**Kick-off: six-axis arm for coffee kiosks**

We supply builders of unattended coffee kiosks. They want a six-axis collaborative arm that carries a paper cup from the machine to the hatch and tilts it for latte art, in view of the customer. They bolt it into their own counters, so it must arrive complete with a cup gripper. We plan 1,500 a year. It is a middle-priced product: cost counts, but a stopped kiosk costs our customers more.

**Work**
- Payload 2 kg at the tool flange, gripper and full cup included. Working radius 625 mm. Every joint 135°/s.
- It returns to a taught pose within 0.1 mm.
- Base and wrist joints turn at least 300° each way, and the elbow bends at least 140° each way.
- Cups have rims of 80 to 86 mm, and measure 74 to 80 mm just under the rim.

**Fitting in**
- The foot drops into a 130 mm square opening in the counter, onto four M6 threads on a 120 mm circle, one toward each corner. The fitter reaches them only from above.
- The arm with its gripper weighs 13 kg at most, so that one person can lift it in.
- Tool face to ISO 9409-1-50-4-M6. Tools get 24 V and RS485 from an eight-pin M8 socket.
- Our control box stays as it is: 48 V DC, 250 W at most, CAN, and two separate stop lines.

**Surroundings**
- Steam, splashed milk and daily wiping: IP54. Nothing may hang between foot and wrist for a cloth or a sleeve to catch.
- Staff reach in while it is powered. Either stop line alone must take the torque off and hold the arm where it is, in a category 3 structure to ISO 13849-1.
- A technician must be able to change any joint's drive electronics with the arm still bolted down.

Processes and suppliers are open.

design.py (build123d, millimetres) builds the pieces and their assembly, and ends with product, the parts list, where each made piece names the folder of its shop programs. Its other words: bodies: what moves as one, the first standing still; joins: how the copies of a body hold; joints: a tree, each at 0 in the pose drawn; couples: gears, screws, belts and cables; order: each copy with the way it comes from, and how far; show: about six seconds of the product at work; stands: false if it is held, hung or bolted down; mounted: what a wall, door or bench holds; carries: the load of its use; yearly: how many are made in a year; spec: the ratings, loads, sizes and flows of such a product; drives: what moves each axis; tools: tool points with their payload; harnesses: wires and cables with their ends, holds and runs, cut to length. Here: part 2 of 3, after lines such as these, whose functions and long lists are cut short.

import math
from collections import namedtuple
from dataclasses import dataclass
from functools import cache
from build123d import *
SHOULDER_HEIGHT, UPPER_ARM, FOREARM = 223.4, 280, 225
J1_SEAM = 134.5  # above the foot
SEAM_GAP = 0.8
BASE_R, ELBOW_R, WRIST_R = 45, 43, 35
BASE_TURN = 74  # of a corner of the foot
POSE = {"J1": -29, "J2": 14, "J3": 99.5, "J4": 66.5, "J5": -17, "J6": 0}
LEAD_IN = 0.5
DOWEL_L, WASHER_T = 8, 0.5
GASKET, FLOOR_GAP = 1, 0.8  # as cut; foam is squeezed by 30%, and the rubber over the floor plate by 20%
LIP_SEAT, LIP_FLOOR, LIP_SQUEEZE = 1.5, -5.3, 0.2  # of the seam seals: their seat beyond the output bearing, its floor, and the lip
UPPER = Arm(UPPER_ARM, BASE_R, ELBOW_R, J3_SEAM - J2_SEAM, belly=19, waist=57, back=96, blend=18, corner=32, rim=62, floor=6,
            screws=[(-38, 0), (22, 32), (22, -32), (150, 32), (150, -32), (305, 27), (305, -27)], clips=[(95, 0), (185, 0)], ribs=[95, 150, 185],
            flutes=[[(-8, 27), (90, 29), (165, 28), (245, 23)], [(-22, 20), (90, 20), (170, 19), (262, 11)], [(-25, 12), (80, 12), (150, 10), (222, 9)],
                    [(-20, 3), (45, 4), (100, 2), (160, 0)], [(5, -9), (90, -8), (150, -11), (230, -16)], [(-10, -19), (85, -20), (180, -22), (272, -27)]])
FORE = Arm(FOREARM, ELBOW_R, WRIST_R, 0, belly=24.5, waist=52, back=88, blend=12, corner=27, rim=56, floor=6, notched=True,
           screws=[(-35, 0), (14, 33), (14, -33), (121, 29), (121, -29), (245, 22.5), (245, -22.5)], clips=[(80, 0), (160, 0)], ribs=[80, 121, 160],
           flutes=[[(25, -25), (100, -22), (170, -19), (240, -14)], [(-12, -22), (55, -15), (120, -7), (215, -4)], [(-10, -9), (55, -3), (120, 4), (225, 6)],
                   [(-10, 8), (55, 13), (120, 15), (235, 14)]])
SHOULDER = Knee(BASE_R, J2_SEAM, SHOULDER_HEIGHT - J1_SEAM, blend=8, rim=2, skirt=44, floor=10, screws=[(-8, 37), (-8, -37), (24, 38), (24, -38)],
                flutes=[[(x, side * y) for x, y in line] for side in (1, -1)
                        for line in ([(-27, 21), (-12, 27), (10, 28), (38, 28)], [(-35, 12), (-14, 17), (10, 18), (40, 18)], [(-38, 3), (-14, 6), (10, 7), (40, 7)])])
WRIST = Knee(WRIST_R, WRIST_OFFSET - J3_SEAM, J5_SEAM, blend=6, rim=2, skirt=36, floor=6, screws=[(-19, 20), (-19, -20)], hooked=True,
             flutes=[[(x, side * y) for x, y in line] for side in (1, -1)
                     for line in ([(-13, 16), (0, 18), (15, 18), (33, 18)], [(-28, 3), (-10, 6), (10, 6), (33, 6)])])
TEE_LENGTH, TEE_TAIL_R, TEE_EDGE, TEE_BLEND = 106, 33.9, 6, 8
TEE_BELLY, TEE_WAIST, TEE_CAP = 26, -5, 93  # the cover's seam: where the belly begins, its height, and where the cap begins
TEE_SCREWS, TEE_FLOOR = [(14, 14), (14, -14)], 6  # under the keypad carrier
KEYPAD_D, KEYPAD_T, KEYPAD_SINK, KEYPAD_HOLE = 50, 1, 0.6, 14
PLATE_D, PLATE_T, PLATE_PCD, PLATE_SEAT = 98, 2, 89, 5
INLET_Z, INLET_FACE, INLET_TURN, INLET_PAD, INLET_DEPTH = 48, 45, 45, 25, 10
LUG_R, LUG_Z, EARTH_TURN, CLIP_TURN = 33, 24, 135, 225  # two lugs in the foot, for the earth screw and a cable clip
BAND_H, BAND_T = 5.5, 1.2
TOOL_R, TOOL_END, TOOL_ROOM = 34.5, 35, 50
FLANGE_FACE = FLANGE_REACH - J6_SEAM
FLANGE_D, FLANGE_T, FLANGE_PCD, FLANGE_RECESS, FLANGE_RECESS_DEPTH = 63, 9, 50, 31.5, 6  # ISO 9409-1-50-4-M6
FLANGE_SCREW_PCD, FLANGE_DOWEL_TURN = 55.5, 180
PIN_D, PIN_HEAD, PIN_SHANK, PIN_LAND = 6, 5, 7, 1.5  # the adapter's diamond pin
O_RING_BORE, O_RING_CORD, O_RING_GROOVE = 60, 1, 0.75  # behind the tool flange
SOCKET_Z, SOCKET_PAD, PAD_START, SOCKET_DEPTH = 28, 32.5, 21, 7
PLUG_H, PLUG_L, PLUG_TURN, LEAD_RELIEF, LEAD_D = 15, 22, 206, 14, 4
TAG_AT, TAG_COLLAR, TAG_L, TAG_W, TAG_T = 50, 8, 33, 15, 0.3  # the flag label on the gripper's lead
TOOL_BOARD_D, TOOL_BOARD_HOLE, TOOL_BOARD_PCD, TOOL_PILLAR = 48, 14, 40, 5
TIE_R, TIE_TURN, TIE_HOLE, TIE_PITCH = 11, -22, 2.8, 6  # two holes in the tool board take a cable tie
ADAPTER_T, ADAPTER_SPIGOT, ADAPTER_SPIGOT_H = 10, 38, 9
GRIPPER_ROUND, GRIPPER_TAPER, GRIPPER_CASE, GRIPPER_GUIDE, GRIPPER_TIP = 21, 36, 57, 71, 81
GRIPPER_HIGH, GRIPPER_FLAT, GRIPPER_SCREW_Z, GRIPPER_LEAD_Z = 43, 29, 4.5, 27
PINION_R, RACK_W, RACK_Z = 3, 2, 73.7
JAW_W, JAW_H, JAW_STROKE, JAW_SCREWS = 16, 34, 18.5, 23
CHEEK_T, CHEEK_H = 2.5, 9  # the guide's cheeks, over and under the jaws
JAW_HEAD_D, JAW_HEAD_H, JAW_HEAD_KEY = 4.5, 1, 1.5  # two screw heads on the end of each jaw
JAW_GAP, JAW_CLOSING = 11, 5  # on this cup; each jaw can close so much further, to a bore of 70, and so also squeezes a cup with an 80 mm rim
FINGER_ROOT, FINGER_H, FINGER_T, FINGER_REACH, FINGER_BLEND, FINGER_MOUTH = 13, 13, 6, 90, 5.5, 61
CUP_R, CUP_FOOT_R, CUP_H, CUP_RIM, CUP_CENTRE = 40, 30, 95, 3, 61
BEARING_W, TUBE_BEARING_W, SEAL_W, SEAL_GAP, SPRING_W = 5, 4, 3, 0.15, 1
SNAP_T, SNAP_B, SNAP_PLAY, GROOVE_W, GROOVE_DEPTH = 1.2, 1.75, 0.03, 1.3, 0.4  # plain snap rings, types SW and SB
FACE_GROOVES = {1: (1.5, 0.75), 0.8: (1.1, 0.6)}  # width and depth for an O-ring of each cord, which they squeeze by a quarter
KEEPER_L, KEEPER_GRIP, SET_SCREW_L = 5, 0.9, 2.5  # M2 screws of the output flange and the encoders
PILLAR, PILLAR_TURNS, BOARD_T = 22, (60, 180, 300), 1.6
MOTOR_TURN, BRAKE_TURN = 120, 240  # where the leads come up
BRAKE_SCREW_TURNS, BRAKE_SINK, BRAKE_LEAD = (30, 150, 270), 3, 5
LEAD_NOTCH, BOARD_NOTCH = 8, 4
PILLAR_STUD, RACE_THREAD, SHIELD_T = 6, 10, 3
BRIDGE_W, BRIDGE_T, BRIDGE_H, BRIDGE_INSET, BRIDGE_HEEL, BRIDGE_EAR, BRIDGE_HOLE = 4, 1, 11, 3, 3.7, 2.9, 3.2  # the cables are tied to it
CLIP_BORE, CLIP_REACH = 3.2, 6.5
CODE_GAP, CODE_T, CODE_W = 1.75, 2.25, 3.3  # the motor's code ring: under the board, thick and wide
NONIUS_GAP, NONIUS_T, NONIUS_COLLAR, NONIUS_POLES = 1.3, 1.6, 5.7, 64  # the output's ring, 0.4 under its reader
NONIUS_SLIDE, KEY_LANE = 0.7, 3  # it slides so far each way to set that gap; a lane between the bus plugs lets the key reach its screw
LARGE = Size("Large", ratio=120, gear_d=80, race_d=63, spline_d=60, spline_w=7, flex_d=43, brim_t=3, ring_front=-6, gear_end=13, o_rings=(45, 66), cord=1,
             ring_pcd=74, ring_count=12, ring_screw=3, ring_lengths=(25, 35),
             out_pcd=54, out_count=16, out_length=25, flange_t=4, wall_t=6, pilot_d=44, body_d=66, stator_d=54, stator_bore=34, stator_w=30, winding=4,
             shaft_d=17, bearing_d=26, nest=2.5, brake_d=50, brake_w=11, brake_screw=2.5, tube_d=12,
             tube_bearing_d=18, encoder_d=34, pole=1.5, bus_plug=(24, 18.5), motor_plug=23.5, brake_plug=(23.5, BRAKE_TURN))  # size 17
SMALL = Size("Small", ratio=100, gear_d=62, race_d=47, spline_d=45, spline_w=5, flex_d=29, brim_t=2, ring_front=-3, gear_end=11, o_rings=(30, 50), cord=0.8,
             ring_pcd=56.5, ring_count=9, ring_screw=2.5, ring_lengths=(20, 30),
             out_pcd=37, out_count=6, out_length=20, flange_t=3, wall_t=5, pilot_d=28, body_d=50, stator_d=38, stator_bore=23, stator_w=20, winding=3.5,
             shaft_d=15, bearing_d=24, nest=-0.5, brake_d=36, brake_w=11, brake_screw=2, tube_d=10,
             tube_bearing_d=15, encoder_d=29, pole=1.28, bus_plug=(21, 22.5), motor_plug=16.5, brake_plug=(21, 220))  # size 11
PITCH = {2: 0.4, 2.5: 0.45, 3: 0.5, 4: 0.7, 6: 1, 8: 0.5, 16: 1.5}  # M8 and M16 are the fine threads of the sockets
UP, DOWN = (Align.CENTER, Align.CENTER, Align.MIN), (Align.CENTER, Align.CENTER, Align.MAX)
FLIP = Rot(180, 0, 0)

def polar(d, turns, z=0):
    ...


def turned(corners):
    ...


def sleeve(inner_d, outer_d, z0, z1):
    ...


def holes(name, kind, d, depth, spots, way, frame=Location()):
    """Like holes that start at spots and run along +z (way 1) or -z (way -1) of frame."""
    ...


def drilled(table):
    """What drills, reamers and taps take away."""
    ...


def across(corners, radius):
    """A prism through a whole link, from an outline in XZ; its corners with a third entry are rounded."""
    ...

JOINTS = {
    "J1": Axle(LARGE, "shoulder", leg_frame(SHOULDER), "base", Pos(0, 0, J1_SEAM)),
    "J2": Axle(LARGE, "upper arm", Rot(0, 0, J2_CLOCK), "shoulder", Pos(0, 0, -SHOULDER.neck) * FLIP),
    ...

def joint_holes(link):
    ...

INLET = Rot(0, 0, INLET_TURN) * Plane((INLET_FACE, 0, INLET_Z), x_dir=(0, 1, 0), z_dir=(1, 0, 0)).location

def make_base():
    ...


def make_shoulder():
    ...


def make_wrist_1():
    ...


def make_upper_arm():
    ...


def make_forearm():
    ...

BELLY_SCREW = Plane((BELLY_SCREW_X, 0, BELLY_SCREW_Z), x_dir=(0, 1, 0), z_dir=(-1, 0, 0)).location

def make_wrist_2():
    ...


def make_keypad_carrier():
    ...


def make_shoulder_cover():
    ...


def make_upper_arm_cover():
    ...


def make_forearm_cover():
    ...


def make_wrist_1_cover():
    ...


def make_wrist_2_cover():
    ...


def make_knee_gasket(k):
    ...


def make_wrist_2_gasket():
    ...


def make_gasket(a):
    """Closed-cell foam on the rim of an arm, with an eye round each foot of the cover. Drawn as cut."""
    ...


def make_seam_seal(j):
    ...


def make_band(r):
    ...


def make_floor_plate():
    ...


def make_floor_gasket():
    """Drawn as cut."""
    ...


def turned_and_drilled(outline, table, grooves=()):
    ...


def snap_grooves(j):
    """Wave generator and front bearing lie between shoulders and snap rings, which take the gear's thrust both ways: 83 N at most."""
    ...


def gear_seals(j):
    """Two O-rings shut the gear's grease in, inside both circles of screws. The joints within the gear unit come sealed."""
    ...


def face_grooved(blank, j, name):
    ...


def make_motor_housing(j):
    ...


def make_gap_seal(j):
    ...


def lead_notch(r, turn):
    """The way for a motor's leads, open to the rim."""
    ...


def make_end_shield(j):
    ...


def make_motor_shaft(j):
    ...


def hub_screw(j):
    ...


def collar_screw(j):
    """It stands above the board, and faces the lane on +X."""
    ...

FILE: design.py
def encoder_hub_outline(j):
    """It sits on the end of the motor shaft, and carries the code ring and a sealed bearing, which steadies the cable tube and shuts the gap round it."""
    bore, web, bearing, neck_r, top = j.shaft_d / 2 - 0.495, j.tube_d / 2 + 1.3, j.tube_bearing_d / 2 - 0.005, j.shaft_d / 2 + 2, j.tube_bearing + TUBE_BEARING_W
    pilot, rim = j.code_bore / 2 - 0.015, j.code_bore / 2 + CODE_W
    return [(bore, j.encoder, 0.2), (neck_r, j.encoder, 0.2), (neck_r, j.code - 1.5), (rim, j.code - 1.5, 0.2), (rim, j.code), (pilot, j.code), (pilot, top, 0.2),
            (bearing, top, 0.3), (bearing, j.tube_bearing), (web, j.tube_bearing), (web, j.shaft_end), (bore, j.shaft_end)]


def encoder_hub_holes(j):
    return [holes("set screw", "tap", 2, 4, [(0, 0, 0.5)], -1, hub_screw(j))]


def make_encoder_hub(j):
    return turned_and_drilled(encoder_hub_outline(j), encoder_hub_holes(j))


def output_flange_outline(j):
    """The nose of the motor shaft dips into its recess."""
    bore, hub, pilot, rim, recess = j.spigot_d / 2, j.tube_d / 2 + 1.5, j.pilot_d / 2 - 0.015, j.spline_d / 2 + 0.015, j.shaft_d / 2 + 1.4
    return [(bore, j.nose, 0.2), (hub, j.nose, 0.3), (hub, j.out_face - 3), (pilot, j.out_face - 3, LEAD_IN), (pilot, j.out_face), (rim + 1.5, j.out_face, 0.3),
            (rim + 1.5, j.spline + 1.5, 0.3), (rim, j.spline + 1.5, 0.3), (rim, j.spline), (recess, j.spline), (recess, j.tube_seat), (bore, j.tube_seat, 0.15)]


def output_flange_holes(j):
    keepers = polar(j.out_pcd, j.keeper_turns, j.out_face)
    return [holes("output screws", "drill", 3.4, j.flange_t + 1, polar(j.out_pcd, j.out_turns, j.out_face), 1),
            holes("dowel", "ream", 2.98, j.flange_t + 1, polar(j.out_pcd, [0], j.out_face), 1),
            holes("keeper screws", "drill", 2.2, j.flange_t + 1, keepers, 1), holes("their counterbores", "flat", 4.2, j.flange_t - KEEPER_GRIP, keepers, 1)]


def make_output_flange(j):
    return face_grooved(turned_and_drilled(output_flange_outline(j), output_flange_holes(j)), j, "spline O-ring")


def cable_tube_outline(j):
    """A spigot for the output flange, a land that nearly fills the shaft's nose, the journal of the rear bearing, and a sliding seat for the output encoder."""
    r, bore, spigot, land = j.tube_d / 2 - 0.005, j.tube_d / 2 - 1, j.spigot_d / 2 - 0.01, j.tube_d / 2 + 0.3
    return [(bore, j.nose), (spigot, j.nose, 0.2), (spigot, j.tube_seat), (land, j.tube_seat), (land, j.cam_end - 0.8), (r, j.cam_end),
            (r, j.nonius - NONIUS_SLIDE), (spigot, j.nonius - NONIUS_SLIDE), (spigot, j.tube_end, 0.2), (bore, j.tube_end)]


def make_cable_tube(j):
    return turned(cable_tube_outline(j))


def bridge_plan(j, stretch=0):
    """The bridge from above, clockwise: a strip with an ear on each of two pillars. stretch: how much farther out the ears lie in the flat."""
    x, y, _ = polar(j.pillar_pcd, PILLAR_TURNS)[0]
    y, back, front = y + stretch, x - BRIDGE_INSET - BRIDGE_W / 2, x - BRIDGE_INSET + BRIDGE_W / 2
    ear = [(back, y + BRIDGE_EAR), (x + 1.2, y + BRIDGE_EAR), (x + BRIDGE_EAR, y + 1.2), (x + BRIDGE_EAR, y - BRIDGE_EAR), (front, y - BRIDGE_EAR)]
    return ear + [(u, -v) for u, v in reversed(ear)], [(x, y), (x, -y)]


def make_cable_bridge(j):
    outline, screws = bridge_plan(j)
    y, low, high = screws[0][1], BRIDGE_T / 2, BRIDGE_H - BRIDGE_T / 2
    leg = y - BRIDGE_HEEL - 1.5 * BRIDGE_T
    with BuildPart() as bridge:
        with BuildSketch(Plane.YZ):
            with BuildLine():
                FilletPolyline((-2 * y, low), (-leg, low), (-leg, high), (leg, high), (leg, low), (2 * y, low), radius=1.5 * BRIDGE_T)
                offset(amount=BRIDGE_T / 2)
            make_face()
        extrude(amount=j.body_d / 2)
        with BuildSketch():
            Polygon(*reversed(outline), align=None)
            with Locations(screws):
                Circle(BRIDGE_HOLE / 2, mode=Mode.SUBTRACT)
        extrude(amount=BRIDGE_H + 1, both=True, mode=Mode.INTERSECT)
    return bridge.part


def ring_board(d, hole, pcd, notches=(), ties=()):
    with BuildPart() as board:
        with BuildSketch():
            Circle(d / 2)
            Circle(hole / 2, mode=Mode.SUBTRACT)
            with Locations(polar(pcd, PILLAR_TURNS)):
                Circle(1.35, mode=Mode.SUBTRACT)
            for turn in notches:
                with Locations(polar(d, [turn])):
                    Circle(BOARD_NOTCH, mode=Mode.SUBTRACT)
            for spot in ties:
                with Locations(spot):
                    Circle(TIE_HOLE / 2, mode=Mode.SUBTRACT)
        extrude(amount=BOARD_T)
    return board.part


def make_servo_board(j):
    return ring_board(j.body_d, j.board_hole, j.pillar_pcd, (MOTOR_TURN, BRAKE_TURN))


def tie_holes():
    return [tuple((Rot(0, 0, TIE_TURN) * Pos(TIE_R, side * TIE_PITCH / 2)).position)[:2] for side in (1, -1)]


def make_tool_board():
    return ring_board(TOOL_BOARD_D, TOOL_BOARD_HOLE, TOOL_BOARD_PCD, ties=tie_holes())


# ================================================================ cartridge: bought pieces
def screw_circle(part, d, pcd, turns, z0, z1):
    with BuildPart() as ring:
        add(part)
        with Locations(polar(pcd, turns, z0)):
            Cylinder(d / 2, z1 - z0, align=UP, mode=Mode.SUBTRACT)
    return ring.part


def make_outer_race(j):
    r, end = j.race_d / 2 + 0.2, j.gear_end - j.brim_t
    middle = (j.ring_front + end) / 2
    race = turned([(r, j.ring_front), (j.gear_d / 2, j.ring_front, 0.3), (j.gear_d / 2, end), (r, end), (r, middle + 2.35), (r + 2.35, middle), (r, middle - 2.35)])
    return screw_circle(race, j.ring_screw + 0.4, j.ring_pcd, j.ring_turns, j.ring_front, end)


def make_inner_race(j):
    r, bore, end = j.race_d / 2 - 0.2, j.flex_d / 2 + 0.8, j.gear_end - j.brim_t
    middle = (j.ring_front + end) / 2
    race = turned([(bore, j.ring_front - 1), (r, j.ring_front - 1), (r, middle - 2.7), (r + 2.7, middle), (r, middle + 2.7), (r, end - 0.5), (bore, end - 0.5)])
    return screw_circle(race, 3, j.out_pcd, j.out_turns, j.ring_front - 1, j.ring_front - 1 + RACE_THREAD)


def make_circular_spline(j):
    ring = turned([(j.flex_d / 2 + 0.05, j.spline), (j.spline_d / 2, j.spline, 0.3), (j.spline_d / 2, j.ring_front - 1), (j.flex_d / 2 + 0.05, j.ring_front - 1)])
    return screw_circle(screw_circle(ring, 3.4, j.out_pcd, j.out_turns, j.spline, j.ring_front), 2, j.out_pcd, j.keeper_turns, j.spline, j.ring_front)


def make_flexspline(j):
    r, brim, hole = j.flex_d / 2, j.gear_end - j.brim_t, j.race_d / 2 + 1.015
    hat = turned([(r - 0.5, j.spline + 0.4), (r, j.spline + 0.4), (r, brim + 0.2), (hole, brim + 0.2),
                  (hole, brim), (j.gear_d / 2 - 0.1, brim), (j.gear_d / 2 - 0.1, j.gear_end),
                  (hole, j.gear_end), (hole, brim + 0.7), (r - 0.5, brim + 0.7)])
    return screw_circle(hat, j.ring_screw + 0.4, j.ring_pcd, j.ring_turns, brim, j.gear_end)


def on_flats(j, outline, play):
    """A disc whose bore fits the flats of the motor shaft, with that play across."""
    with BuildPart() as disc:
        add(turned(outline))
        with BuildSketch(Plane.XY.offset(j.spline)):
            Circle(j.shaft_d / 2 - 0.505 + play / 2)
            Rectangle(j.shaft_d, j.shaft_d - 2 + abs(play), mode=Mode.INTERSECT)
        extrude(amount=j.board - j.spline, mode=Mode.SUBTRACT)
    return disc.part


def make_wave_generator(j):
    """Cam and flexible ball bearing, with two M2 holes for a puller. Drawn round."""
    r, z0, z1 = j.flex_d / 2 - 0.55, j.cam, j.cam_end
    cam = on_flats(j, [(0, z0), (r - 3.5, z0), (r - 3.5, z0 + 1), (r - 1, z0 + 1), (r - 1, z0), (r, z0), (r, z1),
                       (r - 1, z1), (r - 1, z1 - 1), (r - 3.5, z1 - 1), (r - 3.5, z1), (0, z1)], -0.012)
    return screw_circle(cam, 2, (j.shaft_d + j.flex_d) / 2 - 5, (90, 270), z0, z1)


def make_stator(j):
    r0, r1, z0, z1 = j.stator_bore / 2, j.stator_d / 2, j.stator + j.winding, j.stator_end - j.winding
    return turned([(r0, z0), (r0 + 0.7, z0), (r0 + 0.7, j.stator, 1), (r1 - 1, j.stator, 1), (r1 - 1, z0),
                   (r1, z0), (r1, z1), (r1 - 1, z1), (r1 - 1, j.stator_end, 0.5),
                   (r0 + 0.7, j.stator_end, 1), (r0 + 0.7, z1), (r0, z1)])


def make_magnet_rotor(j):
    return sleeve(j.shaft_d + 2.44, j.stator_bore - 0.8, j.stator + j.winding, j.stator_end - j.winding)


def make_bearing_inner(bore, outside, width):
    r0, r1, groove, middle = bore / 2, bore / 2 + (outside - bore) / 6, (outside - bore) / 15, width / 2
    return turned([(r0, 0, 0.3), (r1, 0), (r1, middle - groove), (r1 - groove, middle), (r1, middle + groove), (r1, width), (r0, width, 0.3)])


def make_bearing_outer(bore, outside, width):
    """All are sealed on both sides."""
    r0, r1, ridge, middle = bore / 2 + (outside - bore) / 6 + 0.25, outside / 2, (outside - bore) / 15 + 0.22, width / 2
    return turned([(r0, 0), (r1, 0, 0.3), (r1, width, 0.3), (r0, width), (r0, middle + ridge), (r0 - ridge, middle), (r0, middle - ridge)])


def make_snap_ring(j, name):
    g = snap_grooves(j)[name]
    bore = g.d / 2 + (GROOVE_DEPTH - SNAP_B if g.inside else -GROOVE_DEPTH)
    with BuildPart() as ring:
        with BuildSketch(Plane.XY.offset(g.face + g.way * SNAP_PLAY / 2)):
            Circle(bore + SNAP_B)
            Circle(bore, mode=Mode.SUBTRACT)
            Rectangle(g.d, 4 if g.inside else 2, align=(Align.MIN, Align.CENTER), mode=Mode.SUBTRACT, rotation=90)
        extrude(amount=g.way * SNAP_T)
    return ring.part


def make_gear_o_ring(j, name):
    return make_o_ring(gear_seals(j)[name].bore, j.cord)


def make_wave_spring(j):
    """2.5 high when free."""
    return sleeve(j.bearing_d - 4.5, j.bearing_d - 0.5, 0, SPRING_W + 0.2)


def make_shaft_seal(j):
    r = j.shaft_d / 2
    lip, rim = r - 0.18, r + 3.1  # as sold: under the shaft's size, and over the bore's
    return turned([(lip, 0), (r + 1, 0), (r + 1, 1.8), (r + 2, 1.8), (r + 2, 0), (rim, 0), (rim, SEAL_W, 0.3), (r + 0.5, SEAL_W), (lip, 0.6)])


def make_brake(j):
    """Backing plate, armature and magnet body round the slot of the disc."""
    r0, r1, disc, end = j.shaft_d / 2 + 0.5, j.brake_d / 2, j.brake_pcd / 2 - j.brake_screw + 0.3, j.brake + j.brake_w
    with BuildPart() as brake:
        add(turned([(r0, j.brake), (r1, j.brake), (r1, end, 0.3), (r0, end), (r0, j.brake + 4.1),
                    (disc, j.brake + 4.1), (disc, j.brake + 1.4), (r0, j.brake + 1.4)]))
        with Locations(polar(j.brake_pcd, BRAKE_SCREW_TURNS, end)):
            CounterBoreHole(j.brake_screw / 2 + 0.15, j.brake_screw + 0.1, BRAKE_SINK)
        extrude(lead_notch(j.lead_r + 1.5, MOTOR_TURN), amount=end, mode=Mode.SUBTRACT)
        with Locations(Rot(0, 0, BRAKE_TURN) * Pos(r1, 0, j.brake + BRAKE_LEAD)):
            Box(6, 6, j.brake_w, align=UP, mode=Mode.SUBTRACT)
    return brake.part


def make_brake_disc(j):
    r = j.brake_pcd / 2 - j.brake_screw
    return on_flats(j, [(0, j.brake + 1.5), (r, j.brake + 1.5), (r, j.brake + 4), (0, j.brake + 4)], 0.05)


def make_motor_encoder(j):
    return sleeve(j.code_bore, j.code_bore + 2 * CODE_W, j.code, j.code + CODE_T)


def make_output_encoder(j):
    """Its collar reaches up through the board, and is clamped on the cable tube at any angle: the joint's zero is taught."""
    bore, collar, face = j.spigot_d / 2, j.collar_d / 2, j.nonius + NONIUS_T
    return turned_and_drilled([(bore, j.nonius), (j.encoder_d / 2, j.nonius), (j.encoder_d / 2, face), (collar, face), (collar, j.collar_end, 0.2),
                               (bore, j.collar_end)], [holes("set screw", "flat", 2, 4, [(0, 0, 0.5)], -1, collar_screw(j))])


def make_cable_guard(j):
    """A flanged rubber bush, 3% over the size of the tube's mouth."""
    bore = j.tube_d / 2 - 1
    return turned([(bore - 0.5, -4.5), (1.03 * bore, -4.5, 0.3), (1.03 * bore, 0), (bore + 1.3, 0), (bore + 1.3, 1, 0.4), (bore - 0.5, 1, 0.7)])


# ================================================================ tool end and gripper
SOCKET = Plane((0, SOCKET_PAD, SOCKET_Z), x_dir=(1, 0, 0), z_dir=(0, 1, 0)).location
FLANGE_BACK, TOOL_FLOOR = FLANGE_FACE - FLANGE_T, -SMALL.wall_back
FLANGE_SCREW_TURNS, ISO_TURNS = [22.5 + t for t in range(0, 360, 90)], range(45, 360, 90)
TOOL_HOUSING = [(SMALL.gear_d / 2 + 0.5, -LIP_FLOOR), (SMALL.gear_d / 2 + LIP_SEAT, -LIP_FLOOR),
                (SMALL.gear_d / 2 + LIP_SEAT, SEAM_GAP, 0.3), (WRIST_R - BAND_T, SEAM_GAP, 0.3),
                (WRIST_R - BAND_T, SEAM_GAP + BAND_H), (TOOL_R, SEAM_GAP + BAND_H), (TOOL_R, TOOL_END, 1),
                (FLANGE_D / 2 + 0.04, TOOL_END, 0.3), (FLANGE_D / 2 + 0.04, FLANGE_BACK), (TOOL_ROOM / 2, FLANGE_BACK, 0.3), (TOOL_ROOM / 2, TOOL_FLOOR),
                (SMALL.pilot_d / 2, TOOL_FLOOR), (SMALL.pilot_d / 2, -SMALL.out_face, LEAD_IN), (SMALL.gear_d / 2 + 0.5, -SMALL.out_face)]
TOOL_HOUSING_HOLES = [*joint_holes("tool"),
                      holes("flange screws", "tap", 2.5, 7, polar(FLANGE_SCREW_PCD, FLANGE_SCREW_TURNS, FLANGE_BACK), -1),
                      holes("flange dowel", "ream", 2.98, DOWEL_L / 2, polar(FLANGE_SCREW_PCD, [FLANGE_DOWEL_TURN], FLANGE_BACK), -1),
                      holes("board pillars", "tap", 2.5, SMALL.wall_t + 1, polar(TOOL_BOARD_PCD, PILLAR_TURNS, TOOL_FLOOR), -1),
                      holes("socket thread", "tap", 8, 9, [(0, 0, 0)], -1, SOCKET)]
TOOL_FLANGE = [(0, FLANGE_BACK), (O_RING_BORE / 2, FLANGE_BACK), (O_RING_BORE / 2, FLANGE_BACK + O_RING_GROOVE),
               (FLANGE_D / 2, FLANGE_BACK + O_RING_GROOVE, 0.2), (FLANGE_D / 2, FLANGE_FACE, LEAD_IN), (FLANGE_RECESS / 2, FLANGE_FACE, LEAD_IN),
               (FLANGE_RECESS / 2, FLANGE_FACE - FLANGE_RECESS_DEPTH), (0, FLANGE_FACE - FLANGE_RECESS_DEPTH)]
TOOL_FLANGE_HOLES = [holes("tool screws", "tap", 6, FLANGE_T + 2, polar(FLANGE_PCD, ISO_TURNS, FLANGE_FACE), -1),
                     holes("tool dowel", "ream", 6.01, 6, polar(FLANGE_PCD, [0], FLANGE_FACE), -1),
                     holes("flange dowel", "ream", 3.02, DOWEL_L / 2 + 0.5, polar(FLANGE_SCREW_PCD, [FLANGE_DOWEL_TURN], FLANGE_BACK), 1),
                     holes("flange screws", "drill", 2.9, FLANGE_T + 1, polar(FLANGE_SCREW_PCD, FLANGE_SCREW_TURNS, FLANGE_FACE), -1),
                     holes("their counterbores", "flat", 5, 3, polar(FLANGE_SCREW_PCD, FLANGE_SCREW_TURNS, FLANGE_FACE), -1)]
GRIPPER_SCREWS = [Rot(0, 0, turn) * Plane((GRIPPER_FLAT, 0, GRIPPER_SCREW_Z), x_dir=(0, 1, 0), z_dir=(1, 0, 0)).location for turn in (0, 180)]
ADAPTER = [(8, -4, 0.3), (FLANGE_RECESS / 2 - 0.015, -4, LEAD_IN), (FLANGE_RECESS / 2 - 0.015, 0),
           (FLANGE_D / 2, 0, LEAD_IN), (FLANGE_D / 2, ADAPTER_T, LEAD_IN),
           (ADAPTER_SPIGOT / 2 - 0.015, ADAPTER_T), (ADAPTER_SPIGOT / 2 - 0.015, ADAPTER_T + ADAPTER_SPIGOT_H, LEAD_IN), (8, ADAPTER_T + ADAPTER_SPIGOT_H, 0.3)]
ADAPTER_HOLES = [holes("tool screws", "drill", 6.6, ADAPTER_T + 1, polar(FLANGE_PCD, ISO_TURNS, ADAPTER_T), -1),
                 holes("their counterbores", "flat", 10.5, 6.3, polar(FLANGE_PCD, ISO_TURNS, ADAPTER_T), -1),
                 holes("tool dowel", "ream", 5.97, ADAPTER_T + 1, polar(FLANGE_PCD, [0], ADAPTER_T), -1),
                 *[holes("gripper screw", "tap", 4, 13, [(0, 0, ADAPTER_SPIGOT / 2 - GRIPPER_FLAT)], -1, Pos(0, 0, ADAPTER_T) * at) for at in GRIPPER_SCREWS]]
FINGER_HOLES = [holes("jaw screws", "drill", 3.4, FINGER_ROOT + 1, [(side * JAW_SCREWS / 2, (JAW_GAP + JAW_W) / 2, 0) for side in (1, -1)], 1)]


def make_tool_housing():
    with BuildPart() as housing:
        add(turned_and_drilled(TOOL_HOUSING, TOOL_HOUSING_HOLES))
        with Locations((0, SOCKET_PAD + 5, PAD_START)):
            Box(TOOL_R, 10, TOOL_END, align=UP, mode=Mode.SUBTRACT)
    return housing.part


def make_tool_flange():
    return turned_and_drilled(TOOL_FLANGE, TOOL_FLANGE_HOLES)


def make_gripper_adapter():
    return turned_and_drilled(ADAPTER, ADAPTER_HOLES)


def finger_plan():
    """The finger from above: x across the gripper, y forward from the jaw."""
    with BuildSketch() as plan:
        with Locations((0, CUP_CENTRE)):
            Circle(CUP_R + FINGER_T)
        Rectangle(JAW_GAP / 2 + JAW_W, CUP_CENTRE, align=(Align.MIN, Align.MIN))
        with Locations((0, CUP_CENTRE)):
            Circle(CUP_R, mode=Mode.SUBTRACT)
            Rectangle(FINGER_MOUTH, FINGER_REACH, align=(Align.CENTER, Align.MIN), mode=Mode.SUBTRACT)
        with Locations((JAW_GAP / 2, 0)):
            Rectangle(2 * CUP_R, FINGER_REACH, align=(Align.MIN, Align.MIN), mode=Mode.INTERSECT)
        fillet(plan.vertices().sort_by_distance((JAW_GAP / 2 + JAW_W, CUP_CENTRE - CUP_R, 0))[0], FINGER_BLEND)
    return plan.sketch


def make_finger():
    with BuildPart() as finger:
        extrude(Plane.YZ * finger_plan(), amount=FINGER_H / 2, both=True)
        with Locations((0, (JAW_GAP + JAW_W) / 2, 0)):
            Box(JAW_H, JAW_W, FINGER_ROOT, align=UP)
        add(drilled(FINGER_HOLES), mode=Mode.SUBTRACT)
    return finger.part

def make_gripper_case():
    with BuildPart() as case:
        Cylinder(FLANGE_D / 2, GRIPPER_CASE, align=UP)
        for side in (1, -1):
            low, high = side * GRIPPER_HIGH / 2, side * (FLANGE_D / 2 + 2)
            add(across([(high, GRIPPER_ROUND - 3), (low, GRIPPER_TAPER, 0), (low, GRIPPER_TIP), (high, GRIPPER_TIP)], 10), mode=Mode.SUBTRACT)
        Cylinder(ADAPTER_SPIGOT / 2, ADAPTER_SPIGOT_H + 0.5, align=UP, mode=Mode.SUBTRACT)
        with Locations(GRIPPER_SCREWS):
            Box(FLANGE_D, 2 * GRIPPER_SCREW_Z, 5, align=UP, mode=Mode.SUBTRACT)
            Cylinder(2.15, 15, align=DOWN, mode=Mode.SUBTRACT)
        with Locations(Plane((0, FLANGE_D / 2, GRIPPER_LEAD_Z), z_dir=(0, 1, 0))):  # window of the status lamp
            Cylinder(1.5, 2, mode=Mode.SUBTRACT)
        with Locations(Plane((-GRIPPER_HIGH / 2, 0, GRIPPER_LEAD_Z), z_dir=(-1, 0, 0))):  # strain relief of the lead
            Cone(5, 3.5, LEAD_RELIEF, align=UP)
    return case.part


def make_gripper_guide():
    with BuildPart() as guide:
        with BuildSketch(Plane.XY.offset(GRIPPER_CASE)):
            Circle(FLANGE_D / 2)
            Rectangle(GRIPPER_HIGH, FLANGE_D, mode=Mode.INTERSECT)
        extrude(amount=GRIPPER_GUIDE + CHEEK_H - GRIPPER_CASE)
        with Locations((0, 0, GRIPPER_GUIDE)):
            Box(GRIPPER_HIGH - 2 * CHEEK_T, 2 * FLANGE_D, CHEEK_H, align=UP, mode=Mode.SUBTRACT)
        extrude(rail_section(0), amount=FLANGE_D / 2 - 1.5, both=True)
        with Locations((0, 0, RACK_Z - 0.2)):
            Box(2 * (PINION_R + RACK_W) + 0.4, FLANGE_D, 5, align=UP, mode=Mode.SUBTRACT)
        add(make_gripper_pinion(0.05), mode=Mode.SUBTRACT)
    return guide.part


def make_gripper_pinion(play=0):
    r, z0, z1, top = PINION_R - 0.05 + play, GRIPPER_CASE + 3 - play, GRIPPER_CASE + 7 + play, RACK_Z + 1.8
    return turned([(0, z0), (r + 4, z0), (r + 4, z1), (r, z1), (r, top), (0, top)])


def rail_section(play):
    with BuildSketch(Plane.XZ) as rail:
        with Locations((0, GRIPPER_GUIDE)):
            Rectangle(10 + 2 * play, 4)
        with Locations((0, GRIPPER_GUIDE + 3.5)):
            Rectangle(14 + 2 * play, 3 + 2 * play)
    return rail.sketch


def make_gripper_jaw():
    with BuildPart() as jaw:
        with Locations((0, (JAW_GAP + JAW_W) / 2, GRIPPER_TIP)):
            Box(JAW_H, JAW_W, GRIPPER_TIP - GRIPPER_GUIDE - 0.3, align=DOWN)
            with GridLocations(JAW_SCREWS, 0, 2, 1):
                Hole(1.5, 8)
        with BuildSketch(Plane((0, JAW_GAP / 2 + JAW_W, (GRIPPER_GUIDE + GRIPPER_TIP) / 2), x_dir=(1, 0, 0), z_dir=(0, 1, 0))):
            with GridLocations(JAW_SCREWS, 0, 2, 1):
                Circle(JAW_HEAD_D / 2)
                RegularPolygon(JAW_HEAD_KEY / 2, 6, major_radius=False, mode=Mode.SUBTRACT)
        extrude(amount=JAW_HEAD_H)
        extrude(rail_section(0.03), amount=FLANGE_D, both=True, mode=Mode.SUBTRACT)
        with Locations((PINION_R, JAW_GAP / 2 + JAW_W, RACK_Z)):
            Box(RACK_W, JAW_W + JAW_STROKE + 2, 1.8, align=(Align.MIN, Align.MAX, Align.MIN))
            Box(RACK_W, JAW_W, 3, align=(Align.MIN, Align.MAX, Align.MIN))
    return jaw.part


def make_cup():
    top, wall = FINGER_H / 2, 0.5
    foot = top + CUP_RIM - CUP_H
    return turned([(0, foot + 5), (CUP_FOOT_R - wall, foot + 5), (CUP_FOOT_R - wall, foot), (CUP_FOOT_R, foot),
                   (CUP_R, top), (CUP_R + CUP_RIM, top, 0.8),
                   (CUP_R + CUP_RIM, top + CUP_RIM, 0.8), (CUP_R - wall, top + CUP_RIM, 0.8), (CUP_R - wall, top),
                   (CUP_FOOT_R + 0.1, foot + 5 + wall), (0, foot + 5 + wall)])


# ================================================================ standard parts
HEADS = {2: (3.8, 1.5), 2.5: (4.5, 2), 3: (5.5, 2.5), 4: (7, 3), 6: (10, 5)}  # head, key


@cache
def make_cap_screw(d, length):
    head, key = HEADS[d]
    with BuildPart() as screw:
        add(turned([(0, -length), (d / 2, -length, 0.12 * d), (d / 2, 0), (head / 2, 0), (head / 2, d, 0.1 * d), (0, d)]))
        with BuildSketch(Plane.XY.offset(d)):
            RegularPolygon(key / 2, 6, major_radius=False)
        extrude(amount=-0.55 * d, mode=Mode.SUBTRACT)
    return screw.part


@cache
def make_button_screw(d, length):
    with BuildPart() as screw:
        add(turned([(0, -length), (d / 2, -length, 0.12 * d), (d / 2, 0), (0.95 * d, 0), (0.95 * d, 0.1 * d),
                    (0.75 * d, 0.37 * d), (0.42 * d, 0.55 * d), (0, 0.55 * d)]))
        with BuildSketch(Plane.XY.offset(0.55 * d)):
            RegularPolygon((d + 1) / 4, 6, major_radius=False)
        extrude(amount=-0.35 * d, mode=Mode.SUBTRACT)
    return screw.part


def make_dowel(d, length):
    return turned([(0, 0), (d / 2, 0, 0.1 * d), (d / 2, length, 0.1 * d), (0, length)])


def make_diamond_pin():
    """Its shank stands on z = 0. Its head keeps two lands, on Y: it clocks the adapter, and leaves the centring to the pilot."""
    r = PIN_D / 2
    with BuildPart() as pin:
        add(turned([(0, -PIN_HEAD), (r - 0.005, -PIN_HEAD, 0.6), (r - 0.005, 0), (r, 0), (r, PIN_SHANK, 0.6), (0, PIN_SHANK)]))
        with BuildSketch():
            Circle(PIN_D)
            Polygon(*[(side * x, side * y) for side in (1, -1) for x, y in ((PIN_LAND / 2, -r), (r - 0.5, 0), (PIN_LAND / 2, r))], align=None, mode=Mode.SUBTRACT)
        extrude(amount=-PIN_HEAD, mode=Mode.SUBTRACT)
    return pin.part


def make_set_screw():
    with BuildPart() as screw:
        add(turned([(0, -SET_SCREW_L), (1, -SET_SCREW_L, 0.24), (1, 0), (0, 0)]))
        with BuildSketch():
            RegularPolygon(0.45, 6, major_radius=False)
        extrude(amount=-1, mode=Mode.SUBTRACT)
    return screw.part


def make_washer():
    return sleeve(3.2, 7, 0, WASHER_T)


def make_o_ring(bore, cord):
    with BuildPart() as ring:
        Torus((bore + cord) / 2, cord / 2)
    return ring.part


def make_pillar(height, stud):
    with BuildPart() as pillar:
        with BuildSketch():
            RegularPolygon(2.25, 6, major_radius=False, rotation=30)
        extrude(amount=height)
        Cylinder(1.25, stud, align=DOWN)
        with Locations((0, 0, height)):
            Hole(1.25, min(6, height - 0.5))
    return pillar.part


def make_panel_socket(thread, length, collar, nose_d, nose):
    """A round socket that screws into a wall, on z = 0."""
    with BuildPart() as socket:
        with BuildSketch():
            RegularPolygon(collar / 2, 6, major_radius=False)
        extrude(amount=2.5)
        Cylinder(thread / 2, length, align=DOWN)
        Cylinder(nose_d / 2, nose, align=UP)
        with Locations((0, 0, nose)):
            Hole(nose_d / 2 - 1, nose - 3)
    return socket.part


def make_tool_plug():
    """M8, angled; its lead leaves along x."""
    with BuildPart() as plug:
        add(turned([(4, 3), (5, 3, 0.4), (5, 10), (4.5, 10), (4.5, PLUG_H + 4.5, 2), (0, PLUG_H + 4.5), (0, 7), (4, 7)]))
        with Locations(Plane((0, 0, PLUG_H), z_dir=(1, 0, 0))):
            Cone(4.3, 3.2, PLUG_L, align=UP)
    return plug.part


def make_lead_tag():
    """A flag label, wound round the lead, which runs along x."""
    with BuildPart() as tag:
        with BuildSketch():
            with Locations((0, 1.5 * LEAD_D + TAG_L / 2)):
                RectangleRounded(TAG_W, TAG_L, 1)
            Rectangle(TAG_COLLAR, 2 * LEAD_D, align=(Align.CENTER, Align.MIN))
        extrude(amount=TAG_T / 2, both=True)
        with Locations(Plane.YZ):
            Cylinder(LEAD_D / 2 + TAG_T, TAG_COLLAR)
            Cylinder(LEAD_D / 2, TAG_COLLAR, mode=Mode.SUBTRACT)
    return tag.part


def make_keypad():
    """Foil with a light ring, two domed keys, and a socket at its back."""
    with BuildPart() as keypad:
        Cylinder(KEYPAD_D / 2, KEYPAD_T, align=UP)
        add(sleeve(KEYPAD_D - 8, KEYPAD_D - 3, 0, KEYPAD_T + 0.3))
        with GridLocations(0, 20, 1, 2):
            Cone(7, 6, KEYPAD_T + 0.8, align=UP)
        Box(4.5, 8, 4, align=DOWN)
    return keypad.part


def make_cable_clip():
    """A P-clip: its screw on the origin, its loop along x."""
    with BuildPart() as clip:
        with BuildSketch(Plane.YZ):
            with Locations((CLIP_REACH, CLIP_BORE / 2 + 1)):
                Circle(CLIP_BORE / 2 + 1)
            with Locations((-4, 0)):
                Rectangle(CLIP_REACH + 4, 2, align=(Align.MIN, Align.MIN))
            with Locations((CLIP_REACH, CLIP_BORE / 2 + 1)):
                Circle(CLIP_BORE / 2, mode=Mode.SUBTRACT)
        extrude(amount=4, both=True)
        Cylinder(1.7, 5, mode=Mode.SUBTRACT)
    return clip.part


AT = {"base": Rot(0, 0, BASE_TURN), "shoulder": Plane((0, 0, SHOULDER_HEIGHT), x_dir=(0, 0, -1), z_dir=(0, 1, 0)).location}
AT["upper arm"] = AT["shoulder"] * JOINTS["J2"].socket * Rot(0, 0, 180 - POSE["J2"])
AT["forearm"] = AT["upper arm"] * Pos(UPPER_ARM, 0, UPPER.step) * Rot(0, 0, -POSE["J3"]) * FLIP
AT["wrist 1"] = AT["forearm"] * Pos(FOREARM, 0, -WRIST.neck) * Rot(0, 0, POSE["J4"]) * FLIP
AT["wrist 2"] = AT["wrist 1"] * JOINTS["J5"].seat * Rot(0, 0, POSE["J5"] - 90) * JOINTS["J5"].socket.inverse()
AT["tool"] = AT["wrist 2"] * FLIP * Rot(0, 0, POSE["J6"])
ADAPTER_AT = AT["tool"] * Pos(0, 0, FLANGE_FACE)
GRIPPER_AT = ADAPTER_AT * Pos(0, 0, ADAPTER_T)
JAWS_AT = [GRIPPER_AT, GRIPPER_AT * Rot(0, 0, 180)]
PLUG_AT = AT["tool"] * SOCKET * Rot(0, 0, PLUG_TURN)
HELD = {name: AT[a.holder] * a.seat for name, a in JOINTS.items()}
OUTPUT = {name: AT[a.turner] * a.socket for name, a in JOINTS.items()}
ARMS = {"upper arm": UPPER, "forearm": FORE}
CLIPS_AT = [AT[link] * Pos(x, y, a.rim) for link, a in ARMS.items() for x, y in a.clips]
CLIPS_AT.append(AT["base"] * Rot(0, 0, CLIP_TURN) * Pos(LUG_R, 0, LUG_Z) * Rot(0, 0, -90) * FLIP)
PLATE_Z = PLATE_SEAT - FLOOR_GAP - PLATE_T


def each(j, frames, piece, places=(Location(),)):
    """Copies of a piece in the three joints of one size."""
    return [frames[name] * place * piece for name, a in JOINTS.items() if a.size is j for place in places]


def circle(d, turns, z, turn=Location()):
    return [Pos(spot) * turn for spot in polar(d, turns, z)]


def bearing_places(j):
    return [Pos(0, 0, j.front_bearing), Pos(0, 0, j.rear_bearing)]


def o_ring_places(j, name):
    seal = gear_seals(j)[name]
    return [Pos(0, 0, seal.face + seal.way * FACE_GROOVES[j.cord][1] / 2)]


def board_screw_places(j):
    """The first and the last stand on the ears of the bridge."""
    return [Pos(0, 0, ear) * place for ear, place in zip((BRIDGE_T, 0, BRIDGE_T), circle(j.pillar_pcd, PILLAR_TURNS, j.board + BOARD_T))]


def keeper_places(j):
    """Two screws keep the output flange on the gear while the cartridge is out of the arm."""
    return circle(j.out_pcd, j.keeper_turns, j.spline - KEEPER_GRIP, FLIP)


def guard_places(j):
    return [Pos(0, 0, j.nose) * FLIP, Pos(0, 0, j.tube_end)]


if __name__ == "__main__":
    assembly = Compound(children=[
        AT["base"] * make_base(),  # Base-1
        AT["base"] * Pos(0, 0, J1_SEAM - SEAM_GAP - BAND_H) * make_band(BASE_R),  # Base band-1
        AT["base"] * Pos(0, 0, PLATE_SEAT - (FLOOR_GAP + GASKET) / 2) * make_floor_gasket(),  # Floor gasket-1
        AT["base"] * Pos(0, 0, PLATE_Z) * make_floor_plate(),  # Floor plate-1
        *[AT["base"] * at * make_button_screw(3, 8) for at in circle(PLATE_PCD, range(45, 360, 90), PLATE_Z, FLIP)],  # Floor screw
        AT["base"] * INLET * make_panel_socket(16, INLET_DEPTH, 20, 16, 11),  # Supply socket-1
        AT["base"] * circle(2 * LUG_R, [EARTH_TURN], LUG_Z - 0.8, FLIP)[0] * make_cap_screw(4, 8),  # Earth screw-1
        AT["shoulder"] * make_shoulder(),  # Shoulder-1
        AT["shoulder"] * make_knee_gasket(SHOULDER),  # Shoulder gasket-1
        AT["shoulder"] * make_shoulder_cover(),  # Shoulder cover-1
        *[AT["shoulder"] * Pos(x, y, SHOULDER.rim + SHOULDER.floor) * make_cap_screw(3, 16) for x, y in SHOULDER.screws],  # Shoulder cover screw
        AT["upper arm"] * make_upper_arm(),  # Upper arm-1
        AT["upper arm"] * Pos(0, 0, UPPER.rim) * make_gasket(UPPER),  # Upper arm gasket-1
        AT["upper arm"] * make_upper_arm_cover(),  # Upper arm cover-1
        AT["forearm"] * make_forearm(),  # Forearm-1
        AT["forearm"] * Pos(0, 0, FORE.rim) * make_gasket(FORE),  # Forearm gasket-1
        AT["forearm"] * make_forearm_cover(),  # Forearm cover-1
        *[AT[link] * Pos(x, y, a.rim + a.floor) * make_cap_screw(3, 12) for link, a in ARMS.items() for x, y in a.screws],  # Arm cover screw
        *[at * make_cable_clip() for at in CLIPS_AT],  # Cable clip
        *[at * Pos(0, 0, 2) * make_cap_screw(3, 8) for at in CLIPS_AT],  # Clip screw
        AT["wrist 1"] * make_wrist_1(),  # Wrist 1-1
        AT["wrist 1"] * make_knee_gasket(WRIST),  # Wrist 1 gasket-1
        AT["wrist 1"] * make_wrist_1_cover(),  # Wrist 1 cover-1
        *[AT["wrist 1"] * Pos(x, y, WRIST.rim + WRIST.floor) * make_cap_screw(3, 12) for x, y in WRIST.screws],  # Wrist cover screw
        AT["wrist 2"] * make_wrist_2(),  # Wrist 2-1
        AT["wrist 2"] * make_wrist_2_gasket(),  # Wrist 2 gasket-1
        AT["wrist 2"] * make_wrist_2_cover(),  # Wrist 2 cover-1
        *[AT["wrist 2"] * Pos(x, y, TEE_CAP + TEE_FLOOR) * make_cap_screw(3, 12) for x, y in TEE_SCREWS],  # Wrist cover screw
        AT["wrist 2"] * BELLY_SCREW * make_button_screw(3, 8),  # Belly screw-1
        AT["wrist 2"] * make_keypad_carrier(),  # Keypad carrier-1
        AT["wrist 2"] * Pos(0, 0, TEE_LENGTH - KEYPAD_SINK) * make_keypad(),  # Keypad-1
        *each(LARGE, HELD, make_motor_housing(LARGE)),  # Large motor housing
        *each(LARGE, HELD, make_end_shield(LARGE)),  # Large end shield
        *each(LARGE, HELD, make_motor_shaft(LARGE)),  # Large motor shaft
        *each(LARGE, HELD, make_stator(LARGE)),  # Large stator
        *each(LARGE, HELD, make_magnet_rotor(LARGE)),  # Large magnet rotor
        *each(LARGE, HELD, make_bearing_inner(LARGE.shaft_d, LARGE.bearing_d, BEARING_W), bearing_places(LARGE)),  # Large bearing inner
        *each(LARGE, HELD, make_bearing_outer(LARGE.shaft_d, LARGE.bearing_d, BEARING_W), bearing_places(LARGE)),  # Large bearing outer
        *each(LARGE, HELD, make_snap_ring(LARGE, "bore ring")),  # Large bore ring
        *each(LARGE, HELD, make_snap_ring(LARGE, "shaft ring")),  # Large shaft ring
        *each(LARGE, HELD, make_snap_ring(LARGE, "cam ring")),  # Large cam ring
        *each(LARGE, HELD, make_wave_spring(LARGE), [Pos(0, 0, LARGE.rear_bearing + BEARING_W)]),  # Large wave spring
        *each(LARGE, HELD, make_shaft_seal(LARGE), [Pos(0, 0, LARGE.seal)]),  # Large shaft seal
        *each(LARGE, HELD, make_brake(LARGE)),  # Large brake
        *each(LARGE, HELD, make_brake_disc(LARGE)),  # Large brake disc
        *each(LARGE, HELD, make_encoder_hub(LARGE)),  # Large encoder hub
        *each(LARGE, HELD, make_bearing_outer(LARGE.tube_d, LARGE.tube_bearing_d, TUBE_BEARING_W), [Pos(0, 0, LARGE.tube_bearing)]),  # Large tube bearing outer
        *each(LARGE, OUTPUT, make_bearing_inner(LARGE.tube_d, LARGE.tube_bearing_d, TUBE_BEARING_W), [Pos(0, 0, LARGE.tube_bearing)]),  # Large tube bearing inner
        *each(LARGE, HELD, make_motor_encoder(LARGE)),  # Large motor encoder
        *each(LARGE, HELD, make_servo_board(LARGE), [Pos(0, 0, LARGE.board)]),  # Large servo board
        *each(LARGE, HELD, make_cable_bridge(LARGE), [Pos(0, 0, LARGE.board + BOARD_T)]),  # Large cable bridge
        *each(LARGE, HELD, make_wave_generator(LARGE)),  # Large wave generator
        *each(LARGE, HELD, make_flexspline(LARGE)),  # Large flexspline
        *each(LARGE, HELD, make_outer_race(LARGE)),  # Large outer race
        *each(LARGE, HELD, make_gear_o_ring(LARGE, "brim O-ring"), o_ring_places(LARGE, "brim O-ring")),  # Large brim O-ring
        *each(LARGE, OUTPUT, make_gear_o_ring(LARGE, "spline O-ring"), o_ring_places(LARGE, "spline O-ring")),  # Large spline O-ring
        *each(LARGE, OUTPUT, make_seam_seal(LARGE)),  # Large seam seal
        *each(LARGE, OUTPUT, make_inner_race(LARGE)),  # Large inner race
        *each(LARGE, OUTPUT, make_circular_spline(LARGE)),  # Large circular spline
        *each(LARGE, OUTPUT, make_output_flange(LARGE)),  # Large output flange
        *each(LARGE, OUTPUT, make_dowel(3, 2 * LARGE.flange_t), circle(LARGE.out_pcd, [0], LARGE.spline, FLIP)),  # Large output dowel
        *each(LARGE, OUTPUT, make_cable_tube(LARGE)),  # Large cable tube
        *each(LARGE, HELD, make_output_encoder(LARGE)),  # Large output encoder
        *each(LARGE, OUTPUT, make_cable_guard(LARGE), guard_places(LARGE)),  # Large cable guard
        *each(LARGE, HELD, make_cap_screw(LARGE.brake_screw, 12), circle(LARGE.brake_pcd, BRAKE_SCREW_TURNS, LARGE.brake + LARGE.brake_w - BRAKE_SINK)),  # Large brake screw
        *each(LARGE, HELD, make_cap_screw(LARGE.ring_screw, LARGE.ring_lengths[0]), circle(LARGE.ring_pcd, LARGE.short_turns, LARGE.ring_front, FLIP)),  # Large gear screw
        *each(LARGE, HELD, make_cap_screw(LARGE.ring_screw, LARGE.ring_lengths[1]), circle(LARGE.ring_pcd, LARGE.long_turns, LARGE.ring_front, FLIP)),  # Large cartridge screw
        *each(LARGE, OUTPUT, make_cap_screw(3, LARGE.out_length), circle(LARGE.out_pcd, LARGE.out_turns, LARGE.wall_back - WASHER_T, FLIP)),  # Large output screw
        *each(LARGE, OUTPUT, make_washer(), circle(LARGE.out_pcd, LARGE.out_turns, LARGE.wall_back, FLIP)),  # Large output washer
        *each(SMALL, HELD, make_motor_housing(SMALL)),  # Small motor housing
        *each(SMALL, HELD, make_end_shield(SMALL)),  # Small end shield
        *each(SMALL, HELD, make_motor_shaft(SMALL)),  # Small motor shaft
        *each(SMALL, HELD, make_stator(SMALL)),  # Small stator
        *each(SMALL, HELD, make_magnet_rotor(SMALL)),  # Small magnet rotor
        *each(SMALL, HELD, make_bearing_inner(SMALL.shaft_d, SMALL.bearing_d, BEARING_W), bearing_places(SMALL)),  # Small bearing inner
        *each(SMALL, HELD, make_bearing_outer(SMALL.shaft_d, SMALL.bearing_d, BEARING_W), bearing_places(SMALL)),  # Small bearing outer
        *each(SMALL, HELD, make_snap_ring(SMALL, "bore ring")),  # Small bore ring
        *each(SMALL, HELD, make_snap_ring(SMALL, "shaft ring")),  # Small shaft ring
        *each(SMALL, HELD, make_snap_ring(SMALL, "cam ring")),  # Small cam ring
        *each(SMALL, HELD, make_wave_spring(SMALL), [Pos(0, 0, SMALL.rear_bearing + BEARING_W)]),  # Small wave spring
        *each(SMALL, HELD, make_gap_seal(SMALL), [Pos(0, 0, SMALL.seal)]),  # Small shaft seal
        *each(SMALL, HELD, make_brake(SMALL)),  # Small brake
        *each(SMALL, HELD, make_brake_disc(SMALL)),  # Small brake disc
        *each(SMALL, HELD, make_encoder_hub(SMALL)),  # Small encoder hub
        *each(SMALL, HELD, make_bearing_outer(SMALL.tube_d, SMALL.tube_bearing_d, TUBE_BEARING_W), [Pos(0, 0, SMALL.tube_bearing)]),  # Small tube bearing outer
        *each(SMALL, OUTPUT, make_bearing_inner(SMALL.tube_d, SMALL.tube_bearing_d, TUBE_BEARING_W), [Pos(0, 0, SMALL.tube_bearing)]),  # Small tube bearing inner
        *each(SMALL, HELD, make_motor_encoder(SMALL)),  # Small motor encoder
        *each(SMALL, HELD, make_servo_board(SMALL), [Pos(0, 0, SMALL.board)]),  # Small servo board
        *each(SMALL, HELD, make_cable_bridge(SMALL), [Pos(0, 0, SMALL.board + BOARD_T)]),  # Small cable bridge
        *each(SMALL, HELD, make_wave_generator(SMALL)),  # Small wave generator
        *each(SMALL, HELD, make_flexspline(SMALL)),  # Small flexspline
        *each(SMALL, HELD, make_outer_race(SMALL)),  # Small outer race
        *each(SMALL, HELD, make_gear_o_ring(SMALL, "brim O-ring"), o_ring_places(SMALL, "brim O-ring")),  # Small brim O-ring
        *each(SMALL, OUTPUT, make_gear_o_ring(SMALL, "spline O-ring"), o_ring_places(SMALL, "spline O-ring")),  # Small spline O-ring
        *each(SMALL, OUTPUT, make_seam_seal(SMALL)),  # Small seam seal
        *each(SMALL, OUTPUT, make_inner_race(SMALL)),  # Small inner race
        *each(SMALL, OUTPUT, make_circular_spline(SMALL)),  # Small circular spline
        *each(SMALL, OUTPUT, make_output_flange(SMALL)),  # Small output flange
        *each(SMALL, OUTPUT, make_dowel(3, 2 * SMALL.flange_t), circle(SMALL.out_pcd, [0], SMALL.spline, FLIP)),  # Small output dowel
        *each(SMALL, OUTPUT, make_cable_tube(SMALL)),  # Small cable tube
        *each(SMALL, HELD, make_output_encoder(SMALL)),  # Small output encoder
        *each(SMALL, OUTPUT, make_cable_guard(SMALL), guard_places(SMALL)),  # Small cable guard
        *each(SMALL, HELD, make_cap_screw(SMALL.brake_screw, 12), circle(SMALL.brake_pcd, BRAKE_SCREW_TURNS, SMALL.brake + SMALL.brake_w - BRAKE_SINK)),  # Small brake screw
        *each(SMALL, HELD, make_cap_screw(SMALL.ring_screw, SMALL.ring_lengths[0]), circle(SMALL.ring_pcd, SMALL.short_turns, SMALL.ring_front, FLIP)),  # Small gear screw
        *each(SMALL, HELD, make_cap_screw(SMALL.ring_screw, SMALL.ring_lengths[1]), circle(SMALL.ring_pcd, SMALL.long_turns, SMALL.ring_front, FLIP)),  # Small cartridge screw
        *each(SMALL, OUTPUT, make_cap_screw(3, SMALL.out_length), circle(SMALL.out_pcd, SMALL.out_turns, SMALL.wall_back, FLIP)),  # Small output screw
        *[at * place * make_pillar(PILLAR, PILLAR_STUD) for name, at in HELD.items() for place in circle(JOINTS[name].size.pillar_pcd, PILLAR_TURNS, JOINTS[name].size.brake)],  # Pillar
        *[at * place * make_cap_screw(2.5, 6) for name, at in HELD.items() for place in board_screw_places(JOINTS[name].size)],  # Board screw
        *[HELD[name] * Pos(a.size.ring_pcd / 2, 0, a.size.ledge - DOWEL_L / 2) * make_dowel(3, DOWEL_L) for name, a in JOINTS.items()],  # Cartridge dowel
        *[HELD[name] * hub_screw(a.size) * make_set_screw() for name, a in JOINTS.items()],  # Hub screw
        *[HELD[name] * collar_screw(a.size) * make_set_screw() for name, a in JOINTS.items()],  # Collar screw
        *[OUTPUT[name] * place * make_cap_screw(2, KEEPER_L) for name, a in JOINTS.items() for place in keeper_places(a.size)],  # Keeper screw
        AT["tool"] * make_tool_housing(),  # Tool housing-1
        AT["tool"] * Pos(0, 0, SEAM_GAP) * make_band(WRIST_R),  # Wrist band-1
        *[AT["tool"] * at * make_pillar(TOOL_PILLAR, 4) for at in circle(TOOL_BOARD_PCD, PILLAR_TURNS, TOOL_FLOOR)],  # Tool pillar
        AT["tool"] * Pos(0, 0, TOOL_FLOOR + TOOL_PILLAR) * make_tool_board(),  # Tool board-1
        *[AT["tool"] * at * make_cap_screw(2.5, 5) for at in circle(TOOL_BOARD_PCD, PILLAR_TURNS, TOOL_FLOOR + TOOL_PILLAR + BOARD_T)],  # Tool board screw
        AT["tool"] * SOCKET * make_panel_socket(8, SOCKET_DEPTH, 10, 8, 7),  # Tool socket-1
        PLUG_AT * make_tool_plug(),  # Tool plug-1
        PLUG_AT * Pos(TAG_AT, 0, PLUG_H) * FLIP * make_lead_tag(),  # Lead tag-1
        AT["tool"] * make_tool_flange(),  # Tool flange-1
        AT["tool"] * Pos(0, 0, FLANGE_BACK + O_RING_GROOVE / 2) * make_o_ring(O_RING_BORE, O_RING_CORD),  # Flange O-ring-1
        AT["tool"] * circle(FLANGE_SCREW_PCD, [FLANGE_DOWEL_TURN], FLANGE_BACK - DOWEL_L / 2)[0] * make_dowel(3, DOWEL_L),  # Flange dowel-1
        *[AT["tool"] * at * make_cap_screw(2.5, 12) for at in circle(FLANGE_SCREW_PCD, FLANGE_SCREW_TURNS, FLANGE_FACE - 3)],  # Flange screw
        ADAPTER_AT * Pos(FLANGE_PCD / 2, 0, 0) * make_diamond_pin(),  # Tool dowel-1
        ADAPTER_AT * make_gripper_adapter(),  # Gripper adapter-1
        *[ADAPTER_AT * at * make_cap_screw(6, 12) for at in circle(FLANGE_PCD, ISO_TURNS, ADAPTER_T - 6.3)],  # Adapter screw
        GRIPPER_AT * make_gripper_case(),  # Gripper case-1
        GRIPPER_AT * make_gripper_guide(),  # Gripper guide-1
        GRIPPER_AT * make_gripper_pinion(),  # Gripper pinion-1
        *[GRIPPER_AT * at * make_button_screw(4, 20) for at in GRIPPER_SCREWS],  # Gripper screw
        *[at * make_gripper_jaw() for at in JAWS_AT],  # Gripper jaw
        *[at * Pos(0, 0, GRIPPER_TIP) * make_finger() for at in JAWS_AT],  # Finger
        *[at * Pos(0, 0, GRIPPER_TIP + FINGER_ROOT) * Pos(spot) * make_cap_screw(3, 20) for at in JAWS_AT for spot in FINGER_HOLES[0].spots],  # Finger screw
        GRIPPER_AT * Pos(0, 0, GRIPPER_TIP + CUP_CENTRE) * Rot(0, 90, 0) * make_cup(),  # Paper cup-1
    ])


# ================================================================ the product
COVERED = ("Shoulder", "Upper arm", "Forearm", "Wrist 1", "Wrist 2")
WHITE_PAINT, WHITE_ABS = "#f1f1ee paint", "#f1f1ee plastic"
# The large motor gives its 0.6 N m shut in and uncooled, at 16 kPa in its air gap; the lip seal takes 0.04 of that, and the gear passes on 72%.
# That gear bears a mean load of 51 N m, and has its full life at 31; the mean load of J2 at work is 22.
RATINGS = {  # at the joint, N m; catalogue names and grams
    LARGE: dict(rated=48, peak=70, gear=f"strain wave reducer, hat type, size 17, high torque, {LARGE.ratio}:1, with sealed crossed roller bearing",
                gear_grams=(225, 195, 78, 62, 70),
                motor="frameless servo motor 54 x 30, 48 V, 0.6 N m, 4 A, with thermistor", motor_grams=(155, 61), bearing="6803", tube_bearing="6701",
                brake="spring-applied brake 50 x 11, 48 V, 3 W, 0.8 N m", brake_grams=(115, 12)),
    SMALL: dict(rated=8.5, peak=11, gear=f"strain wave reducer, hat type, size 11, {SMALL.ratio}:1, with sealed crossed roller bearing",
                gear_grams=(120, 105, 42, 28, 11),
                motor="frameless servo motor 38 x 20, 48 V, 0.12 N m, 0.8 A, with thermistor", motor_grams=(58, 14), bearing="6802", tube_bearing="6700",
                brake="spring-applied brake 36 x 11, 48 V, 2 W, 0.2 N m", brake_grams=(52, 5)),
}


def made(name, material, finish, **more):
    return {name: {"folder": name.lower().replace(" ", "_"), "material": material, "finish": finish, **more}}


def bought(name, what, finish, material=None, grams=None, **more):
    return {name: {"bought": what, "finish": finish, **({"material": material, "grams": grams} if material else {}), **more}}


def thread(male, d, spot, length):
    return {"male": male, "d": d, "pitch": PITCH[d], "from": list(spot), "to": [spot[0], spot[1], spot[2] + length]}

def cartridge_pieces(j):
    n, r = j.name, RATINGS[j]
    pieces = {**made(f"{n} motor housing", "aluminium 6061-T6", "aluminium"), **made(f"{n} end shield", "aluminium 6061-T6", "aluminium"),
              **made(f"{n} motor shaft", "steel C45", "blackened steel"), **made(f"{n} output flange", "steel C45", "blackened steel"),
              **made(f"{n} cable tube", "stainless steel 304", "stainless steel"), **made(f"{n} servo board", "FR4", "green plastic"),
              **made(f"{n} cable bridge", "stainless steel 304", "stainless steel"), **made(f"{n} seam seal", "rubber NBR", "black rubber"),
              **made(f"{n} encoder hub", "aluminium 6061-T6", "aluminium")}
    for part, grams in zip(("outer race", "inner race", "circular spline", "flexspline", "wave generator"), r["gear_grams"]):
        pieces |= bought(f"{n} {part}", r["gear"], "steel", "steel", grams)
    pieces[f"{n} inner race"]["threads"] = [thread(False, 3, spot, RACE_THREAD) for spot in polar(j.out_pcd, j.out_turns, j.ring_front - 1)]
    pieces[f"{n} circular spline"]["threads"] = [thread(False, 2, spot, j.spline_w) for spot in polar(j.out_pcd, j.keeper_turns, j.spline)]
    for part, g in snap_grooves(j).items():
        pieces |= bought(f"{n} {part}", f"snap ring {'SB' if g.inside else 'SW'} {g.d} x {SNAP_T}", "blackened steel", "spring steel", round(g.d / 21, 1), flexible=True)
    for part, seal in gear_seals(j).items():
        pieces |= bought(f"{n} {part}", f"ORING {seal.bore}x{j.cord}", "black rubber")
    for part in ("inner", "outer"):
        pieces |= bought(f"{n} bearing {part}", f"BEARING {r['bearing']}", "steel")
        pieces |= bought(f"{n} tube bearing {part}", f"sealed ball bearing {r['tube_bearing']}-2RS", "steel", "steel", j.tube_d / 10)
    for part, unit, finish, grams in zip(("stator", "magnet rotor", "brake", "brake disc"), ("motor", "motor", "brake", "brake"),
                                         ("copper", "nickel", "zinc steel", "dark grey plastic"),
                                         r["motor_grams"] + r["brake_grams"]):
        pieces |= bought(f"{n} {part}", r[unit], finish, "steel", grams)
    for part, size, length in (("gear screw", j.ring_screw, j.ring_lengths[0]), ("cartridge screw", j.ring_screw, j.ring_lengths[1]),
                               ("output screw", 3, j.out_length),
                               ("brake screw", j.brake_screw, 12)):
        pieces |= bought(f"{n} {part}", f"ISO4762 M{size}x{length}", "blackened steel")
    collar_thread = {"male": False, "d": 2, "pitch": PITCH[2], "from": point(collar_screw(j)), "to": point(collar_screw(j), z=-SET_SCREW_L)}
    return {**pieces, **bought(f"{n} output dowel", f"ISO2338 3x{2 * j.flange_t}", "steel"),
            **bought(f"{n} wave spring", f"wave spring washer for a {j.bearing_d} mm bore, 25 N at {SPRING_W} mm", "steel", "spring steel", 0.4, flexible=True),
            **bought(f"{n} motor encoder", f"reflective optical code ring {j.code_bore + 2 * CODE_W:.0f} mm, with index", "chrome", "aluminium", 2),
            **bought(f"{n} output encoder", f"magnetic nonius encoder ring {j.encoder_d} mm, 32 and 31 pole pairs, {j.pole} mm poles, on a steel hub",
                     "dark grey plastic", "steel", j.encoder_d // 4, threads=[collar_thread]),
            **bought(f"{n} cable guard", f"edge bush for a {j.tube_d} mm tube", "black rubber", "rubber NBR", 0.3)}
